**Kick-off: miniature pneumatic parallel gripper**

Our dealers are asked for a very small two-jaw gripper for pick-and-place machines that handle small parts in tight rows. We plan on 3,000 a year. Dealers do repairs at the bench, so the wearing parts must be replaceable with hand tools.

**Function.** The jaws close by air and open by themselves when the single air line is vented. Each jaw travels 2 mm and closes with 8 N at 6 bar. Supply is filtered air at 4 to 8 bar, switched by the machine's valve, at up to 4 cycles a second. The gripper carries parts of up to 80 g in smooth fingers (friction 0.2) and centres them within 0.1 mm either way. Jaw play in the guidance is at most 0.05 mm.

**Loads.** Customers fit their own fingers, up to 20 mm long and 5 g each. Each jaw must bear 10 N along the shank and 0.1 N m about any axis.

**Size.** At most 14 mm wide, 30 mm long over the open jaws and 32 mm high including the clamping shank. Mass is at most 15 g, because it rides on a fast arm.

**Interfaces, all fixed:**
- Holder bore 10 +0.1 mm, 12 mm deep, with an M3 DIN 913 set screw that bears within 4.8 mm of the bore's floor.
- Air enters at the end of the shank: either through a fitting in an M3 port, or through the holder, sealed by a 6 x 1 O-ring on a stub 6.6 mm in diameter and 1.4 mm long.
- Each finger has a key 3 mm wide and up to 0.7 mm high, and one M2.5 screw that needs 4 mm of thread.

**Environment.** Clean, dry and indoors. Some customers make electronics or paint parts, so no copper or brass parts, PTFE or silicone, lubricant included.

---

## What 8 N at the finger demands

The holder fixes a 10 mm shank. With 1 mm of wall it can hold an 8 mm piston, whose area is 50.3 mm². That gives 30 N at 6 bar, 40 N at 8 bar and 20 N at 4 bar. The thrust must supply 8 N at each jaw and also overcome a return spring, a seal and guide friction.

The 80 g part weighs 0.78 N. Two fingers at 8 N and friction 0.2 hold 3.2 N, about four times that.

## Putting the cylinder in the shank

The obvious place for a cylinder is the head, above the holder. Its floor would then lie at least 12 mm up instead of 5.4 mm. The same mechanism would stand 34 mm high, over the 32 mm limit. In the shank, the cylinder uses length that the holder takes anyway, and the gripper is 27.4 mm high.

Two opposed pistons along the jaw travel would also fit. A 5 mm bore gives 12 N at 6 bar. But each jaw would then move on its own, and a part would not be centred without a further linkage. One piston that drives both jaws centres them by its shape.

## A wedge, and its angle

Two small bell cranks could turn the piston's stroke into jaw travel, but every pin adds play and a piece to assemble. I cut a V into the top of the piston instead. Each jaw has a tooth with a matching ramp, and the rising V draws both teeth inward.

The angle is squeezed from both sides. Take 1 N of seal drag, so 14.5 N per ramp, and friction 0.1 (5.7°):

- At 45° each jaw gets 14.5 × tan 39.3° = 11.9 N. The spring takes 3.7 N at mid-stroke, which leaves 8.2 N before any guide friction. That is too little.
- At 65° the jaws must still push the piston home. With dry ramps at friction 0.2 (11.3°) the spring delivers 2 × 3.0 × tan 13.7° = 1.5 N, no more than the drag of a cold, aged seal.

I choose a rise of 1.4 to 1, or 54.5°. Each jaw gets 14.5 × tan 48.8° = 16.6 N, and 2 mm of jaw travel needs 2.8 mm of piston stroke. Guide friction takes an estimated 4 to 5 N.

## One spring for two returns

A spring above the piston would push only the piston down, since the V has no flanks that drive the jaws outward. So one coil spring lies between the jaws, in a pocket in each. It opens them, and their ramps push the piston home.

It has 26 active coils of 0.35 mm wire, 2.8 mm outside. The rate is 0.34 N/mm: 3.0 N at 16.6 mm open and 4.4 N at 12.6 mm closed. In use the stress reaches about 770 MPa, so the wire is hard-drawn spring stainless.

The weak return rules out a seal with much drag. I buy a nitrile lip ring, 8 x 4.8 x 2.3, with under 1 N when vented.

## Guiding a 5 mm jaw

A T-slot milled in the body would need matched widths on both sides to hold the play. Instead each jaw has two grooves that run on two hardened 2 mm rods, bought in diameter grades of 0.005 mm. Assembly picks the pair that leaves 0.01 to 0.03 mm.

With the jaw open, about 6 mm of groove is still on the rod. A moment of 0.1 N m then makes a couple of about 100 / 4 = 25 N, shared by two rods. At 8 bar the ramp also lifts each jaw with 20 N. Added to the 10 N load, that is 15 N per rod from each jaw. The 0.9 mm of aluminium above each seat carries it in shear at about 3 MPa over 6 mm, before any moment. A moment about the jaw travel adds 100 / 5.4 = 19 N to one rod. Gripping with 20 mm fingers tilts the jaw harder still, with about 9 N × 23 mm = 0.2 N m at 8 bar. With all of these together I estimate less than 50 MPa, which 6061-T6 bears.

## Body: bored from the jaws' side

The body is one piece of 6061-T6, turned and bored from bar, milled and anodised. In steel it would weigh about 9 g more and break the mass limit. Pressure stresses the shank wall by only 0.8 × 8 / 2 = 3.2 MPa.

The bore is blind, so it needs no plug or static seal, and the set screw presses on the solid end below it. An 8.5 mm throat and a 30° cone let the seal pass the edges of the channel and rod seats untouched.

## Piston: struck at every stroke

The piston is 420 stainless, turned, milled, hardened, then ground on three lands and in the V. The lands are 7.97 mm in an 8 mm bore. The fork is 10.2 mm long, longer than the throat is wide, so the 5.15 mm jaw channel stops it from turning.

The prongs take the blows of opening and of unthrottled gripping. A round relief of 0.75 mm radius at each root avoids a sharp corner and lets the grinding wheel run out. I estimate 580 MPa there at 8 bar, still to be tested.

Stops need no extra pieces. Closing ends when the V's floor meets the teeth, opening when the piston lands on the bore's floor. The teeth then still hang 1.2 mm deep in the V, so the spring cannot throw the jaws out.

## Jaws and cap: moulded for their shape

At 6,000 a year, metal injection moulding gives the jaw its tooth, notch and spring pocket at once. Only the slot, thread, grooves and ramp are finished afterwards. The steel is 420, hardened.

The cap is moulded in acetal with 0.75 mm walls. It covers the guide walls, keeps the rods in and snaps into a groove above the ledge.

## Assembly and repair

1. Stretch the seal into the piston's groove, grease both and push them down the bore.
2. Put the spring between the jaws and lower the pair into the channel, teeth in the V.
3. Push the graded rods in to their shoulders.
4. Draw the jaws together to 20 mm, using two pins in the finger threads, and pass the cap over them.
5. Let the jaws spring out over the cap's sills, then snap the cap home.

At 20 mm the spring is 10.6 mm long, just above its solid 10.15 mm. Nothing is pressed or staked. A punch through the pilot holes drives the rods out, so seal and spring can be changed. There are no cables, and the only hose is the user's air line.

## Check against the brief

- **Size:** met. 12 mm wide (limit 14), 26 mm long open (30), 27.4 mm high (32).
- **Mass:** met. The nominal mass is 11 g; the pieces add up to about 12 g, of 15 g allowed.
- **Stroke:** met, 2 mm per jaw.
- **Grip of 8 N at 6 bar:** missed over part of the range. I expect 8 N at mid-stroke, 10 mm above the rods, and about 0.7 N less fully closed. On 20 mm fingers about 6 N is left. At friction 0.15 it falls to 5 or 6 N even on short fingers, so the lithium-soap grease matters. The piston must be wider and the jaws' guidance longer, both sized for 8 N fully closed on 20 mm fingers. This thins the shank wall, strains the prongs, adds seal drag that the return spring must overcome, and adds length and mass.
- **80 g part:** held at rest at 6 bar, where even 5 N per finger holds 2.0 N against 0.78 N. That allows a lift of (2.0 - 0.78) / 0.08 = 15 m/s², which the arm may exceed. At 4 bar on 20 mm fingers I estimate only 3 N per finger. That holds 1.2 N at rest and leaves little for a fast arm, so it is to be tested. Any lift above (1.2 - 0.78) / 0.08 = 5 m/s² drops the part, so the wider piston must also suit the arm's acceleration at 4 bar. Where the 10 mm shank leaves no room for that, the mounting instructions must limit the lift.
- **4 to 8 bar:** met for closing by calculation. At 4 bar each ramp still gives about 11 N against 4.4 N of spring. At 8 bar the prongs' life stays open.
- **Opening when vented:** to be tested. The piston is pushed home with about 2.8 N, or 1.8 N at friction 0.2, against 1 to 1.5 N of drag.
- **Centring:** not shown on 20 mm fingers. Piston play tilts the V by about 0.045 mm either way, 0.07 mm at the tolerance limits. At the fingertips a difference in play of 0.02 mm between the jaws adds 0.02 × 23 / 7 / 2 = 0.03 mm. That uses up the 0.1 mm before any error of ramps and slots. The longer guidance and a closer piston fit must be sized for this, then tested at the tips.
- **Jaw play:** met, 0.01 to 0.03 mm of the 0.05 mm allowed, by choice of rods.
- **10 N and 0.1 N m:** met for strength, with less than 50 MPa estimated in the body against a fatigue strength of about 95 MPa; wear to be tested.
- **4 cycles a second:** met for speed. Even 0.4 N of opening force moves about 18 g by 2 mm in 13 ms, of 125 ms per stroke. Life of prongs and spring is to be tested.
- **Interfaces and banned materials:** met, with a 10 h8 shank, a flat up to 4.8 mm, an M3 port, a 6.6 x 1.4 mm stub, a 3.03 x 0.8 mm slot and 4.7 mm of M2.5 thread. All pieces are aluminium, stainless steel, acetal or nitrile, and the grease is free of silicone and PTFE.
- **Bench repair:** to be tested, above all how often the cap can be unsnapped.

I accept two limits. The jaws have no wipers, so the gripper suits clean places only. Heavy fingers need throttled air to spare the prongs. Whether 5 g fingers do too stays open: the stress of their blow must be worked out before release, and the prongs thickened if it is too high.

The grip is lost when the air fails, and a flung part can hurt someone. So the mounting instructions demand a non-return valve ahead of the gripper's valve, and a gripper valve that holds its position without current. How long the trapped air then holds the part is to be tested.

The model below has neither the wider, closer-fitting piston nor the longer guidance yet. Next:

1. Ask the buyer for the arm's acceleration, then size and redraw the whole gripper, seal, spring and cap included, and work out the prongs' stress from the blow of 5 g fingers. Any limit on the lift that remains needs the buyer's consent and goes into the mounting instructions. This holds up release.
2. Test how long the part stays held when the air or the current fails. This holds up release too.

design.py (build123d, millimetres) builds the pieces and their assembly, and ends with product, the parts list, where each made piece names the folder of its shop programs. Its other words: bodies: what moves as one, the first standing still; joins: how the copies of a body hold; joints: a tree, each at 0 in the pose drawn; stops: copies that meet at the end of a range; followers: pushed along until they touch; springs: their two ends; order: each copy with the way it comes from, and how far; show: about six seconds of the product at work; stands: false if it is held, hung or bolted down; mounted: what a wall, door or bench holds; part_of: the larger machine; carries: the load of its use; yearly: how many are made in a year; spec: the ratings, loads, sizes and flows of such a product; aside: pushed off its place meanwhile; drives: what moves each axis; tools: tool points with their payload.

FILE: design.py
"""Single-acting pneumatic parallel gripper, 8 mm piston, open when vented, with clamping shank."""
from math import atan, degrees, radians, sin, sqrt, tan

from build123d import *


# Heights are measured from the end of the port stub.
HEIGHT = 27.2  # over the jaws
OPEN_LENGTH = 26
STROKE = 2  # of each jaw
PISTON_STROKE = 2.8
EDGE = 0.1
LEAD_ANGLE = 30  # lead-in for the seal and the snaps
LEAD = 0.25
LEAD_LENGTH = LEAD / tan(radians(LEAD_ANGLE))
DRILL_POINT = 140
DRAFT = 0.5
SHUT_OFF = 2.5  # draft where the mould's steel meets steel

# Body: one piece, with a blind cylinder that is bored from the jaws' side
STUB_D = 6.6  # carries the holder's 6 x 1 O-ring
STUB_ROUND = 0.2
PORT_THREAD = 3  # M3 air port
PORT_PITCH = 0.5
SHANK_D = 10  # h8, for a holder bore of 10 +0.1
SHANK_TURNED_D = SHANK_D - 0.02  # anodising brings it to the middle of h8
SHANK_Z = 1.4
SHANK_ROUND = 0.4
COLLAR_D = 11.9  # 0.05 inside the milled flats
COLLAR_Z = 12
COLLAR_ROUND = 0.3
COLLAR_BLEND = 0.5
HEAD_D = 22
HEAD_W = 12
LEDGE_Z = 13.1
LEDGE_CORNER = 0.15
CAP_Z = 14.5
WALL_D = 20.2
WALL_W = 10.2
WALL_TOP = 25
WALL_CHAMFER = 0.3
CHANNEL_W = 5.15
CHANNEL_Z = 16
SNAP_GROOVE_D = 19.4
SNAP_GROOVE_W = 0.9
BORE_D = 8  # H7 after anodising
COAT_ALLOWANCE = 0.01  # holes that fit are cut so much wider, and anodising closes them
FLOOR_Z = 5.4  # stops the returning piston
DISH_D = 6  # spreads the air under the piston
THROAT_D = 8.5  # lets the seal's lip pass the edges of channel and rod seats untouched
FLAT_TOP = 4.8  # flat for the holder's DIN 913 M3 set screw
FLAT_DEPTH = 0.5

# Guide rods: each pair is picked from grades of 1.98 to 2.01 to leave the jaws 0.01 to 0.03 of play
ROD_D = 2
ROD_LENGTH = 18.6  # 0.15 of end play between shoulder and cap
ROD_END_ROUND = 0.2
ROD_Y = 2.7
ROD_Z = 23.1
ROD_SEAT_D = ROD_D + 0.01  # H7 after anodising, a push fit
ROD_SHOULDER_X = -9.2
ROD_PILOT_D = 1.6  # runs right through, for a punch that pushes the rod out
ROD_LEAD_X = 9.2  # where the seat's 90 degree countersink ends

# Jaw, measured from its inner end and its underside
JAW_L = 10  # squeezed together, the two jaws pass through the cap
JAW_X = OPEN_LENGTH / 2 - JAW_L
JAW_W = 4.95  # 5 +0/-0.1
JAW_H = 7.9
JAW_Z = HEIGHT - JAW_H
JAW_CORNER = 0.5
JAW_CHAMFER = 0.2
PAD_X = JAW_L - 7.4
LAND_DROP = 0.7
SLOT_W = 3.03  # finger slot, 3 +0.02/+0.05
SLOT_DEPTH = 0.8
SLOT_X = JAW_L - 2.75
FINGER_THREAD = 2.5  # M2.5, takes 4 mm of screw
FINGER_PITCH = 0.45
FINGER_THREAD_DEPTH = 4.7
FINGER_DRILL_DEPTH = 5.4
GROOVE_D = ROD_D + 0.02  # reamed before hardening, as no wheel fits it
GROOVE_H = ROD_Z - JAW_Z
RAMP_RISE = PISTON_STROKE / STROKE
RAMP_ANGLE = degrees(atan(RAMP_RISE))
TOOTH_TIP = 0.8
TOOTH_ROUND = 0.8  # clears the root of the prong
TOOTH_DROP = 1.2  # the open jaw's tooth hangs so deep in the piston's V
NOTCH_H = 3.2  # room for the piston's prong
NOTCH_END = 7.3  # clears the wheel that grinds the ramp
NOTCH_ROUND = 0.3
POCKET_D = 3
POCKET_MOUTH_D = 3.3
POCKET_DEPTH = 5.3
POCKET_H = 5.2

# Return spring: 0.34 N/mm, 3 N open and 4.4 N closed, at 530 to 770 MPa
SPRING_D = 2.8
SPRING_WIRE = 0.35
SPRING_COILS = 26
SPRING_FREE = 25.4
SPRING_FITTED = 2 * (JAW_X + POCKET_DEPTH)

# Cover cap, measured from the ledge
CAP_H = WALL_TOP - CAP_Z
CAP_WALL = 0.75  # acetal doesn't fill 0.5 here
CAP_ROUND = 0.3
RIM_CHAMFER = 0.25  # thins the rim to 0.5
BRIDGE_W = 6.2
BRIDGE_UNDER_H = 10.7
BRIDGE_SIDE_H = 11.8
BRIDGE_H = 12.9
CORE_EAVES_H = 11.2
RIB_W = 0.9
SNAP_PLAY = 0.15
JAW_GAP = 0.2
WINDOW_ROUND = 0.2
WINDOW_W = JAW_W + 2 * JAW_GAP
WINDOW_H = HEIGHT - LAND_DROP + JAW_GAP - CAP_Z
SILL_GAP = 0.6  # the squeezed jaws spring out over the sills before the bridge reaches their pads
SILL_H = JAW_Z - CAP_Z - SILL_GAP
BEAD_W = 2.8  # rides over the jaw's end between its grooves, bent no further than by the snap
BEAD_CATCH = 0.3
BEAD_H = SNAP_GROOVE_W - SNAP_PLAY

# Piston and its lip seal, measured from the piston's underside
PISTON_D = BORE_D - 0.03  # 8 e6, ground on foot, heel and guide land
FOOT_H = 1
LAND_H = 0.8
GUIDE_H = 7.3  # top of the guide land, which stays in the bore at full stroke
WAIST_D = 3.4
NECK_H = 1
HOLLOW_D = 3.2
HOLLOW_DEPTH = 3.1
SEAL_GROOVE_W = 2.6
HEEL_H = FOOT_H + SEAL_GROOVE_W
WAIST_H = HEEL_H + 0.6
SEAL_BORE = 4.8
SEAL_H = 2.3
SEAL_HEEL_D = 7.7
SEAL_LIP = 0.45
SEAL_SQUEEZE = 0.1

# The piston's fork: it is longer than the throat is wide, so the jaw channel keys it
FORK_D = 10.2
FORK_ROOT_D = 4.8
FORK_ROOT_H = GUIDE_H + NECK_H
FORK_CONE_H = FORK_ROOT_H + (FORK_D - FORK_ROOT_D) / 2 * RAMP_RISE
PISTON_H = JAW_Z - FLOOR_Z
VEE_H = PISTON_H - TOOTH_DROP - PISTON_STROKE  # the V's floor ends the stroke under the two teeth
VEE_X = JAW_X + TOOTH_TIP - STROKE

# A round relief at the root of each prong, in which the wheel runs out of the V's floor and flank
RELIEF_R = 0.75
RELIEF_IN_FLOOR = 0.05
RELIEF_IN_FLANK = 0.15
RELIEF_H = VEE_H + RELIEF_R - RELIEF_IN_FLOOR
RELIEF_X = VEE_X + (RELIEF_H - VEE_H) / RAMP_RISE - (RELIEF_R - RELIEF_IN_FLANK) / sin(radians(RAMP_ANGLE))


def point_length(diameter, angle=DRILL_POINT):
    """Length of a drill's cone."""
    return diameter / 2 / tan(radians(angle / 2))


def corners_at(sketch, *places):
    """The sketch's corners that lie at these places."""
    return [v for v in sketch.vertices() if any((Vector(v) - Vector(p)).length < 1e-4 for p in places)]


ON_FLOOR = (Align.CENTER, Align.CENTER, Align.MIN)
HANGING = (Align.CENTER, Align.CENTER, Align.MAX)


def make_body():
    bore, shank, collar, head, wall = BORE_D / 2, SHANK_D / 2, COLLAR_D / 2, HEAD_D / 2, WALL_D / 2
    port, stub, throat, groove_top = PORT_THREAD / 2, STUB_D / 2, THROAT_D / 2, CAP_Z + SNAP_GROOVE_W
    bore_top = CHANNEL_Z - (throat - bore) / tan(radians(LEAD_ANGLE))
    with BuildPart() as body:
        # Stub, shank, collar, ledge and head round the port and the cylinder
        with BuildSketch(Plane.XZ) as section:
            Polygon((port, 0), (stub, 0), (stub, SHANK_Z), (shank, SHANK_Z), (shank, COLLAR_Z), (collar, COLLAR_Z),
                    (collar, LEDGE_Z), (head, LEDGE_Z), (head, CAP_Z), (SNAP_GROOVE_D / 2, CAP_Z),
                    (SNAP_GROOVE_D / 2, groove_top), (wall, groove_top), (wall, WALL_TOP), (throat, WALL_TOP),
                    (throat, CHANNEL_Z), (bore, bore_top), (bore, FLOOR_Z), (DISH_D / 2, FLOOR_Z),
                    (port, FLOOR_Z - point_length(DISH_D - PORT_THREAD)), align=None)
            fillet(corners_at(section, (stub, 0)), STUB_ROUND)
            fillet(corners_at(section, (shank, SHANK_Z)), SHANK_ROUND)
            fillet(corners_at(section, (collar, COLLAR_Z)), COLLAR_ROUND)
            fillet(corners_at(section, (collar, LEDGE_Z)), COLLAR_BLEND)
            chamfer(corners_at(section, (port, 0), (head, LEDGE_Z), (head, CAP_Z), (wall, WALL_TOP), (throat, WALL_TOP)), EDGE)
        revolve(axis=Axis.Z)
        # Flats of the ledge and of the guide walls
        with BuildSketch(Plane.YZ):
            Polygon((HEAD_W / 2, COLLAR_Z), (HEAD_D, COLLAR_Z), (HEAD_D, WALL_TOP),
                    (WALL_W / 2 - WALL_CHAMFER, WALL_TOP), (WALL_W / 2, WALL_TOP - WALL_CHAMFER),
                    (WALL_W / 2, CAP_Z), (HEAD_W / 2 - EDGE, CAP_Z), (HEAD_W / 2, CAP_Z - EDGE), align=None)
            mirror(about=Plane.YZ)
        extrude(amount=HEAD_D, both=True, mode=Mode.SUBTRACT)
        # The ledge's four corners are broken
        with BuildSketch(Plane.XY.offset(LEDGE_Z)):
            with Locations((sqrt(head ** 2 - (HEAD_W / 2) ** 2) - LEDGE_CORNER, HEAD_W / 2)):
                Polygon((0, 0), (2 * LEDGE_CORNER, -LEDGE_CORNER), (2 * LEDGE_CORNER, 0), align=None)
            mirror(about=Plane.XZ)
            mirror(about=Plane.YZ)
        extrude(amount=CAP_Z - LEDGE_Z, mode=Mode.SUBTRACT)
        # Jaw channel
        with BuildSketch(Plane.XY.offset(CHANNEL_Z)):
            Rectangle(HEAD_D, CHANNEL_W)
        extrude(amount=HEIGHT, mode=Mode.SUBTRACT)
        # Seats of the guide rods: countersink, reamed length, shoulder and pilot hole
        seat, pilot = ROD_SEAT_D / 2, ROD_PILOT_D / 2
        for y in (-ROD_Y, ROD_Y):
            with BuildSketch(Plane((0, y, ROD_Z), x_dir=(1, 0, 0), z_dir=(0, 0, -y))):
                Polygon((-wall, 0), (wall, 0), (wall, seat + wall - ROD_LEAD_X), (ROD_LEAD_X, seat),
                        (ROD_SHOULDER_X, seat), (ROD_SHOULDER_X, pilot), (-wall, pilot), align=None)
            revolve(axis=Axis((0, y, ROD_Z), (1, 0, 0)), mode=Mode.SUBTRACT)
        # Flat for the set screw, on the solid metal below the cylinder
        with BuildSketch():
            with Locations((0, shank)):
                Rectangle(SHANK_D, 2 * FLAT_DEPTH)
        extrude(amount=FLAT_TOP, mode=Mode.SUBTRACT)
    return body.part


def cap_form(radius, half_width, height, draft=DRAFT):
    """Round ends and flat sides, both drafted."""
    lean = height * tan(radians(draft))
    with BuildPart() as form:
        with BuildSketch(Plane.YZ):
            Polygon((-half_width, 0), (half_width, 0), (half_width - lean, height), (lean - half_width, height), align=None)
        extrude(amount=HEAD_D, both=True)
        Cone(radius, radius - lean, height, rotation=(0, 0, 90), align=ON_FLOOR, mode=Mode.INTERSECT)
    return form.part


def cap_room():
    """The room for the guide walls, and the jaws' way under the bridge."""
    sleeve = cap_form(HEAD_D / 2 - CAP_WALL, HEAD_W / 2 - CAP_WALL, BRIDGE_UNDER_H)
    with BuildPart() as room:
        add(sleeve)
        with BuildSketch(Plane.YZ):
            RectangleRounded(WINDOW_W, WINDOW_H, WINDOW_ROUND, align=(Align.CENTER, Align.MIN))
        extrude(amount=BRIDGE_W / 2, both=True)
        # The bridge is cored out between its two end ribs
        with BuildSketch(Plane.YZ) as coring:
            side, ridge = WALL_W / 2 - EDGE, WINDOW_W / 2 - CAP_WALL
            roof = [(side, CORE_EAVES_H), (ridge, WINDOW_H - CAP_ROUND), (-ridge, WINDOW_H - CAP_ROUND), (-side, CORE_EAVES_H)]
            Polygon((-side, CAP_H), (side, CAP_H), *roof, align=None)
            fillet(corners_at(coring, *roof), CAP_ROUND)
        extrude(amount=BRIDGE_W / 2 - RIB_W, both=True)
    return room.part


def cap_openings():
    """The two chamfered openings beside the bridge."""
    start = CAP_H - RIM_CHAMFER
    inset = CAP_WALL + start * tan(radians(DRAFT))
    flare = cap_form(HEAD_D / 2 - inset, HEAD_W / 2 - inset, RIM_CHAMFER, draft=-45)
    with BuildPart() as openings:
        with Locations((0, 0, start)):
            add(flare)
        extrude(openings.faces().sort_by(Axis.Z)[-1], amount=BRIDGE_H - CAP_H)
        Box(BRIDGE_W, HEAD_D, HEIGHT, align=ON_FLOOR, mode=Mode.SUBTRACT)
    return openings.part


def bead_ways():
    """The room above each snap bead, which opens upward so that the bead is no undercut."""
    rise, outer = BRIDGE_H - BEAD_H, HEAD_D / 2 - CAP_WALL
    lean, back = rise * tan(radians(SHUT_OFF)), WALL_D / 2 - BEAD_CATCH
    with BuildPart() as ways:
        with BuildSketch(Plane.YZ):
            Polygon((back, BEAD_H), (outer, BEAD_H), (outer + (SILL_H - BEAD_H) * tan(radians(DRAFT)), SILL_H),
                    (outer, BRIDGE_H), (back - lean, BRIDGE_H), align=None)
        revolve(axis=Axis.Z)
        with BuildSketch(Plane.YZ):
            Polygon((-BEAD_W / 2, BEAD_H), (BEAD_W / 2, BEAD_H), (BEAD_W / 2 + lean, BRIDGE_H),
                    (-BEAD_W / 2 - lean, BRIDGE_H), align=None)
        extrude(amount=HEAD_D, both=True, mode=Mode.INTERSECT)
    return ways.part


def make_cover_cap():
    inner = HEAD_D / 2 - CAP_WALL
    outside = cap_form(HEAD_D / 2, HEAD_W / 2, HEIGHT)
    room, openings, ways = cap_room(), cap_openings(), bead_ways()
    with BuildPart() as cap:
        # Sleeve under an arched top
        with BuildSketch(Plane.YZ):
            with BuildLine():
                side = HEAD_W / 2
                ThreePointArc((-side, BRIDGE_SIDE_H), (0, BRIDGE_H), (side, BRIDGE_SIDE_H))
                Polyline((side, BRIDGE_SIDE_H), (HEAD_W, 0), (-HEAD_W, 0), (-side, BRIDGE_SIDE_H))
            make_face()
        extrude(amount=HEAD_D, both=True)
        add(outside, mode=Mode.INTERSECT)
        # The rim on both sides of the bridge
        with BuildSketch(Plane.XY.offset(CAP_H)):
            Rectangle(OPEN_LENGTH, HEAD_D)
            Rectangle(BRIDGE_W, HEAD_D, mode=Mode.SUBTRACT)
        extrude(amount=BRIDGE_H, mode=Mode.SUBTRACT)
        # Notches for the jaws in both ends
        with BuildSketch(Plane.YZ.offset(BRIDGE_W), Plane.YZ.offset(-2 * BRIDGE_W)):
            with Locations((0, SILL_H)):
                top = WINDOW_W / 2 + CAP_H * tan(radians(DRAFT))
                Polygon((-WINDOW_W / 2, 0), (WINDOW_W / 2, 0), (top, CAP_H), (-top, CAP_H), align=None)
        extrude(amount=BRIDGE_W, mode=Mode.SUBTRACT)
        fillet([e for e in cap.edges() if e.center().Z > EDGE], CAP_ROUND)
        # Room for the guide walls, open beside the bridge
        add(room, mode=Mode.SUBTRACT)
        add(openings, mode=Mode.SUBTRACT)
        # Snap beads under the notches
        add(ways, mode=Mode.SUBTRACT)
        with BuildPart():
            tip = WALL_D / 2 - BEAD_CATCH
            with BuildSketch(Plane.YZ):
                root = inner + CAP_WALL / 2
                Polygon((inner - EDGE, 0), (root, 0), (root, BEAD_H), (tip, BEAD_H),
                        (tip, BEAD_CATCH / tan(radians(LEAD_ANGLE))), align=None)
            revolve(axis=Axis.Z)
            Box(OPEN_LENGTH, BEAD_W, CAP_H, mode=Mode.INTERSECT)
    return cap.part


def jaw_blank(stock=0.0):
    """The jaw without its holes; stock is what the grooves, the ramp and the slot lose in finishing."""
    land, seat = JAW_H - LAND_DROP, JAW_H - SLOT_DEPTH
    slot_in, slot_out = SLOT_X - SLOT_W / 2, SLOT_X + SLOT_W / 2
    tip, roof = (TOOTH_TIP + stock, -TOOTH_DROP), NOTCH_H - stock / 2
    ridge = (tip[0] + (TOOTH_DROP + roof) / RAMP_RISE, roof)
    with BuildPart() as jaw:
        # Land, pad, finger slot and lip; below, the tooth with the ramp that the piston's V pulls on
        with BuildSketch(Plane.XZ) as side:
            Polygon((0, -TOOTH_DROP), tip, ridge, (NOTCH_END, 0), (JAW_L, 0), (JAW_L, JAW_H), (slot_out, JAW_H),
                    (slot_out, seat), (slot_in, seat), (slot_in, JAW_H), (PAD_X, JAW_H), (PAD_X, land), (0, land), align=None)
            fillet(corners_at(side, tip), TOOTH_ROUND)
            fillet(corners_at(side, ridge), NOTCH_ROUND)
        extrude(amount=JAW_W / 2, both=True)
        chamfer(jaw.edges().filter_by_position(Axis.Z, -EDGE, EDGE), JAW_CHAMFER)
        with BuildSketch():
            Polygon((JAW_L, JAW_W / 2 - JAW_CORNER), (JAW_L, JAW_W / 2), (JAW_L - JAW_CORNER, JAW_W / 2), align=None)
            mirror(about=Plane.XZ)
        extrude(amount=JAW_H, mode=Mode.SUBTRACT)
        upper = [e for e in jaw.edges() if e.center().Z > seat - EDGE and e.center().X > EDGE]
        chamfer([e for e in upper if e.center().Z > JAW_H - EDGE or abs(e.center().Y) > EDGE], JAW_CHAMFER)
        if stock:
            with BuildSketch(Plane.XZ):
                with Locations((SLOT_X, seat)):
                    Rectangle(SLOT_W, SLOT_DEPTH - JAW_CHAMFER, align=(Align.CENTER, Align.MIN))
                with Locations((SLOT_X, seat + stock)):
                    Rectangle(SLOT_W - 2 * stock, SLOT_DEPTH, align=(Align.CENTER, Align.MIN), mode=Mode.SUBTRACT)
            extrude(amount=JAW_W / 2 - JAW_CHAMFER, both=True)
        # Guide grooves, with a lead-in at each end
        radius, mouth = GROOVE_D / 2 - stock, GROOVE_D / 2 + JAW_CHAMFER
        for y in (-ROD_Y, ROD_Y):
            with BuildSketch(Plane.XY.offset(GROOVE_H)):
                out = y / ROD_Y
                Polygon((0, y), (JAW_L, y), (JAW_L, y + out * mouth), (JAW_L - mouth + radius, y + out * radius),
                        (mouth - radius, y + out * radius), (0, y + out * mouth), align=None)
            revolve(axis=Axis((0, y, GROOVE_H), (1, 0, 0)), mode=Mode.SUBTRACT)
    return jaw.part


def spring_pocket():
    """The drafted hollow in the jaw's inner end, with its lead-in."""
    with BuildPart(Plane.YZ) as pocket:
        with Locations((0, POCKET_H)):
            Cone(POCKET_D / 2, POCKET_D / 2 - POCKET_DEPTH * tan(radians(DRAFT)), POCKET_DEPTH, align=ON_FLOOR)
            Cone(POCKET_MOUTH_D / 2, POCKET_MOUTH_D / 2 - LEAD, LEAD_LENGTH, align=ON_FLOOR)
    return pocket.part


def make_jaw():
    blank, pocket = jaw_blank(), spring_pocket()
    core = FINGER_THREAD - FINGER_PITCH
    with BuildPart() as jaw:
        add(blank)
        add(pocket, mode=Mode.SUBTRACT)
        # Blind thread for the finger's screw
        with Locations((SLOT_X, 0, JAW_H - SLOT_DEPTH)):
            Cylinder(FINGER_THREAD / 2, FINGER_THREAD_DEPTH, align=HANGING, mode=Mode.SUBTRACT)
            Cylinder(core / 2, FINGER_DRILL_DEPTH, align=HANGING, mode=Mode.SUBTRACT)
            with Locations((0, 0, -FINGER_DRILL_DEPTH)):
                Cone(0, core / 2, point_length(core), align=HANGING, mode=Mode.SUBTRACT)
    return jaw.part


def make_piston():
    land, groove, waist, fork = PISTON_D / 2, SEAL_BORE / 2, WAIST_D / 2, FORK_D / 2
    guide_under = GUIDE_H - LAND_H
    with BuildPart() as piston:
        # Hollow foot, seal groove, heel, guide land and the cone of the fork
        with BuildSketch(Plane.XZ) as section:
            Polygon((land - LEAD, 0), (land, LEAD_LENGTH), (land, FOOT_H), (groove, FOOT_H), (groove, HEEL_H),
                    (land, HEEL_H), (land, WAIST_H), (waist, WAIST_H), (waist, guide_under), (land, guide_under),
                    (land, GUIDE_H), (waist, GUIDE_H), (waist, FORK_ROOT_H), (FORK_ROOT_D / 2, FORK_ROOT_H),
                    (fork, FORK_CONE_H), (fork, PISTON_H), (0, PISTON_H), (0, HOLLOW_DEPTH + point_length(HOLLOW_D)),
                    (HOLLOW_D / 2, HOLLOW_DEPTH), (HOLLOW_D / 2, 0), align=None)
            rims = [(land, h) for h in (FOOT_H, HEEL_H, WAIST_H, guide_under, GUIDE_H)]
            fillet(corners_at(section, *rims), EDGE)
        revolve(axis=Axis.Z)
        # The V that draws the jaws together, with its two reliefs
        with BuildSketch(Plane.XZ):
            top = VEE_H + (fork - VEE_X) * RAMP_RISE
            Polygon((-VEE_X, VEE_H), (VEE_X, VEE_H), (fork, top), (-fork, top), align=None)
            with Locations((-RELIEF_X, RELIEF_H), (RELIEF_X, RELIEF_H)):
                Circle(RELIEF_R)
        extrude(amount=FORK_D, both=True, mode=Mode.SUBTRACT)
        # Flats that run in the jaw channel
        with BuildSketch(Plane.XY.offset(FORK_ROOT_H)):
            Rectangle(2 * FORK_D, 2 * FORK_D)
            Rectangle(2 * FORK_D, JAW_W, mode=Mode.SUBTRACT)
        extrude(amount=PISTON_H, mode=Mode.SUBTRACT)
    return piston.part


def make_piston_seal():
    """A U-ring with both lips at z = 0, drawn as wide as they stand free."""
    inner, outer = SEAL_BORE / 2 - SEAL_SQUEEZE, BORE_D / 2 + SEAL_SQUEEZE
    middle = (inner + outer) / 2
    with BuildPart() as seal:
        with BuildSketch(Plane.XZ) as section:
            root = (middle, 0.7 * SEAL_H)
            Polygon((inner, 0), (inner + SEAL_LIP, 0), root, (outer - SEAL_LIP, 0), (outer, 0),
                    (SEAL_HEEL_D / 2, SEAL_H / 2), (SEAL_HEEL_D / 2, SEAL_H), (SEAL_BORE / 2, SEAL_H),
                    (SEAL_BORE / 2, SEAL_H / 2), align=None)
            fillet(corners_at(section, root), SEAL_LIP / 2)
        revolve(axis=Axis.Z)
    return seal.part


def make_guide_rod():
    with BuildPart() as rod:
        Cylinder(ROD_D / 2, ROD_LENGTH, align=ON_FLOOR)
        fillet(rod.edges().filter_by(GeomType.CIRCLE), ROD_END_ROUND)
    return rod.part


def make_return_spring():
    with BuildPart() as spring:
        with BuildSketch():
            Circle(SPRING_D / 2)
            Circle(SPRING_D / 2 - SPRING_WIRE, mode=Mode.SUBTRACT)
        extrude(amount=SPRING_FITTED)
    return spring.part


SPRING_Z = JAW_Z + POCKET_H
SEAL_Z = FLOOR_Z + HEEL_H - SEAL_H
FINGER_X = JAW_X + SLOT_X
FINGER_Z = HEIGHT - SLOT_DEPTH
RATED_LEVER = 12.5
ALONG_X = (0, 90, 0)

if __name__ == "__main__":
    jaw, rod = make_jaw(), make_guide_rod()
    assembly = Compound(children=[
        Location((0, 0, 0)) * make_body(),  # Body-1
        Location((0, 0, CAP_Z)) * make_cover_cap(),  # Cover cap-1
        Location((JAW_X, 0, JAW_Z)) * jaw,  # Jaw-1
        Location((-JAW_X, 0, JAW_Z), (0, 0, 180)) * jaw,  # Jaw-2
        *[Location((ROD_SHOULDER_X, y, ROD_Z), ALONG_X) * rod for y in (-ROD_Y, ROD_Y)],  # Guide rod
        Location((-SPRING_FITTED / 2, 0, SPRING_Z), ALONG_X) * make_return_spring(),  # Return spring-1
        Location((0, 0, FLOOR_Z)) * make_piston(),  # Piston-1
        Location((0, 0, SEAL_Z)) * make_piston_seal(),  # Piston seal-1
    ])

# The only supply is air at 4 to 8 bar, from the machine's 3/2 valve to the M3 port: no cables, sensors or boards.
# Bore, seal, ramps, rods and spring are greased for life (lithium soap, free of silicone and PTFE): friction 0.1.
# Closing: at 6 bar the piston gives 30 N. Seal, ramps, rods and spring leave each jaw 9 N at its finger seat
# and 8 N at 10 mm above the rods, at mid-stroke.
# Opening: at the end of the stroke the spring still pushes the piston home with 2.8 N (1.8 N at a friction of 0.2),
# against 1 N of seal drag, or 1.5 N when cold and aged. That leaves about 1.5 N of resetting force between the jaws.
product = {
    "name": "Miniature pneumatic parallel gripper",
    "yearly": 3000,
    "pieces": {
        "Body": {"folder": "body", "material": "aluminium 6061-T6", "finish": "anodised aluminium"},
        "Cover cap": {"folder": "cover_cap", "material": "acetal (POM)", "finish": "#008cd6 plastic"},
        "Jaw": {"folder": "jaw", "material": "stainless steel 420", "finish": "stainless steel"},
        "Piston": {"folder": "piston", "material": "stainless steel 420", "finish": "stainless steel"},
        "Return spring": {"folder": "return_spring", "material": "stainless steel 304", "finish": "stainless steel"},
        "Guide rod": {"bought": "straight pin 2 x 18.6, stainless, hardened and ground, in diameter grades of 0.005",
                      "material": "stainless steel 420", "finish": "stainless steel", "grams": 0.45},
        "Piston seal": {"bought": "low-friction pneumatic piston lip seal 8 x 4.8 x 2.3, NBR 72, drag under 1 N when vented",
                        "material": "rubber NBR", "finish": "black rubber", "grams": 0.08},
    },
    "bodies": {
        "housing": ["Body-1", "Cover cap-1", "Guide rod-1", "Guide rod-2"],
        "piston": ["Piston-1", "Piston seal-1"],
        "right jaw": ["Jaw-1"],
        "left jaw": ["Jaw-2"],
    },
    "joins": [["Cover cap-1", "Body-1", "snap"]],
    "joints": [
        {"name": "piston", "type": "slide", "on": "housing", "moves": "piston",
         "at": [0, 0, FLOOR_Z + GUIDE_H / 2], "axis": [0, 0, 1], "range": [0, PISTON_STROKE]},
        {"name": "right jaw", "type": "slide", "on": "housing", "moves": "right jaw",
         "at": [JAW_X + JAW_L / 2, 0, ROD_Z], "axis": [-1, 0, 0], "range": [0, STROKE]},
        {"name": "left jaw", "type": "slide", "on": "housing", "moves": "left jaw",
         "at": [-JAW_X - JAW_L / 2, 0, ROD_Z], "axis": [1, 0, 0], "range": [0, STROKE]},
    ],
    "stops": [
        {"joint": "piston", "at": 0, "between": ["Piston-1", "Body-1"]},
        {"joint": "piston", "at": PISTON_STROKE, "between": ["Piston-1", "Jaw-1"]},
    ],
    "followers": [
        {"joint": "right jaw", "between": ["Jaw-1", "Piston-1"], "toward": -1},
        {"joint": "left jaw", "between": ["Jaw-2", "Piston-1"], "toward": -1},
    ],
    "springs": [{"copy": "Return spring-1", "from": ["left jaw", [-SPRING_FITTED / 2, 0, SPRING_Z]],
                 "to": ["right jaw", [SPRING_FITTED / 2, 0, SPRING_Z]]}],
    "drives": [{"joint": "piston", "by": ["Body-1", "Piston-1"], "rated": 30, "peak": 40, "speed": 1220, "brake": False}],
    "tools": [{"on": "Jaw-1", "at": [FINGER_X, 0, FINGER_Z], "payload_kg": 0.08}],
    "order": [
        {"put": ["Body-1"]},
        {"group": "drive", "steps": [
            {"put": ["Piston-1"]},
            {"put": ["Piston seal-1"], "from": [0, 0, -1], "travel": 6}]},
        # The piston only goes home with its fork along the channel
        {"put": ["@drive"], "from": [0, 0, 1], "travel": 22},
        {"group": "jaws", "steps": [
            {"put": ["Jaw-2"]},
            {"put": ["Return spring-1"], "from": [1, 0, 0], "travel": 8},
            {"put": ["Jaw-1"], "from": [1, 0, 0], "travel": 16}]},
        # One hand holds the pair by its ends, teeth in the V, while the other pushes the rods to their shoulders
        {"put": ["@jaws"], "from": [0, 0, 1], "travel": 10},
        {"put": ["Guide rod-1", "Guide rod-2"], "from": [1, 0, 0], "travel": 24},
        # Two pins in the finger threads hold the jaws together while the cap passes over them. With the gripper
        # still one sill gap short of the cap's rim they let go: the jaws spring out, and the cap is snapped home.
        {"put": ["Cover cap-1"], "from": [0, 0, 1], "travel": 14,
         "aside": {"Jaw-1": [-JAW_X, 0, -SILL_GAP], "Jaw-2": [JAW_X, 0, -SILL_GAP],
                   **{copy: [0, 0, -SILL_GAP] for copy in
                      ("Body-1", "Guide rod-1", "Guide rod-2", "Piston-1", "Piston seal-1", "Return spring-1")}}},
    ],
    "show": [
        {"move": {"piston": PISTON_STROKE}, "seconds": 1.2},
        {"move": {"piston": PISTON_STROKE}, "seconds": 0.8},
        {"move": {"piston": 0}, "seconds": 1.2},
        {"move": {"piston": 0}, "seconds": 0.6},
        {"move": {"piston": PISTON_STROKE}, "seconds": 0.5},
        {"move": {"piston": PISTON_STROKE}, "seconds": 1},
        {"move": {"piston": 0}, "seconds": 0.7},
    ],
    "carries": [{"on": ["Jaw-1"], "newtons": 10}, {"on": ["Jaw-2"], "newtons": 10}],
    "stands": False,
    "mounted": ["Body-1"],
    "part_of": "pick-and-place handling machine",
    "spec": {
        "size": [OPEN_LENGTH, HEAD_W, CAP_Z + BRIDGE_H],
        "grams": 11,
        "mates": [["Body-1", "M3"], ["Jaw-1", "M2.5"], ["Jaw-2", "M2.5"]],
        "work": [{"drive": "piston", "by": "fluid", "out": side, "travel": STROKE, "newtons": 8, "rated": 30}
                 for side in ("right jaw", "left jaw")],
        "loads": [
            {"in": "Body-1", "bar": 8},
            {"on": "Jaw-1", "newtons": 10, "way": [0, 0, 1], "at": [FINGER_X, 0, FINGER_Z]},
            {"on": "Jaw-2", "newtons": 10, "way": [0, 0, 1], "at": [-FINGER_X, 0, FINGER_Z]},
            # 0.1 N m about the guide
            {"on": "Jaw-1", "newtons": 8, "way": [1, 0, 0], "at": [FINGER_X, 0, ROD_Z + RATED_LEVER]},
            {"on": "Jaw-2", "newtons": 8, "way": [0, 1, 0], "at": [-FINGER_X, 0, ROD_Z + RATED_LEVER]},
        ],
        # One port fills and vents: "out" is the closed room under the piston
        "flows": [{"of": "air", "bar": 8, "in": [0, 0, 0.5], "out": [0, 0, FLOOR_Z - 0.4], "bore": 2}],
    },
}
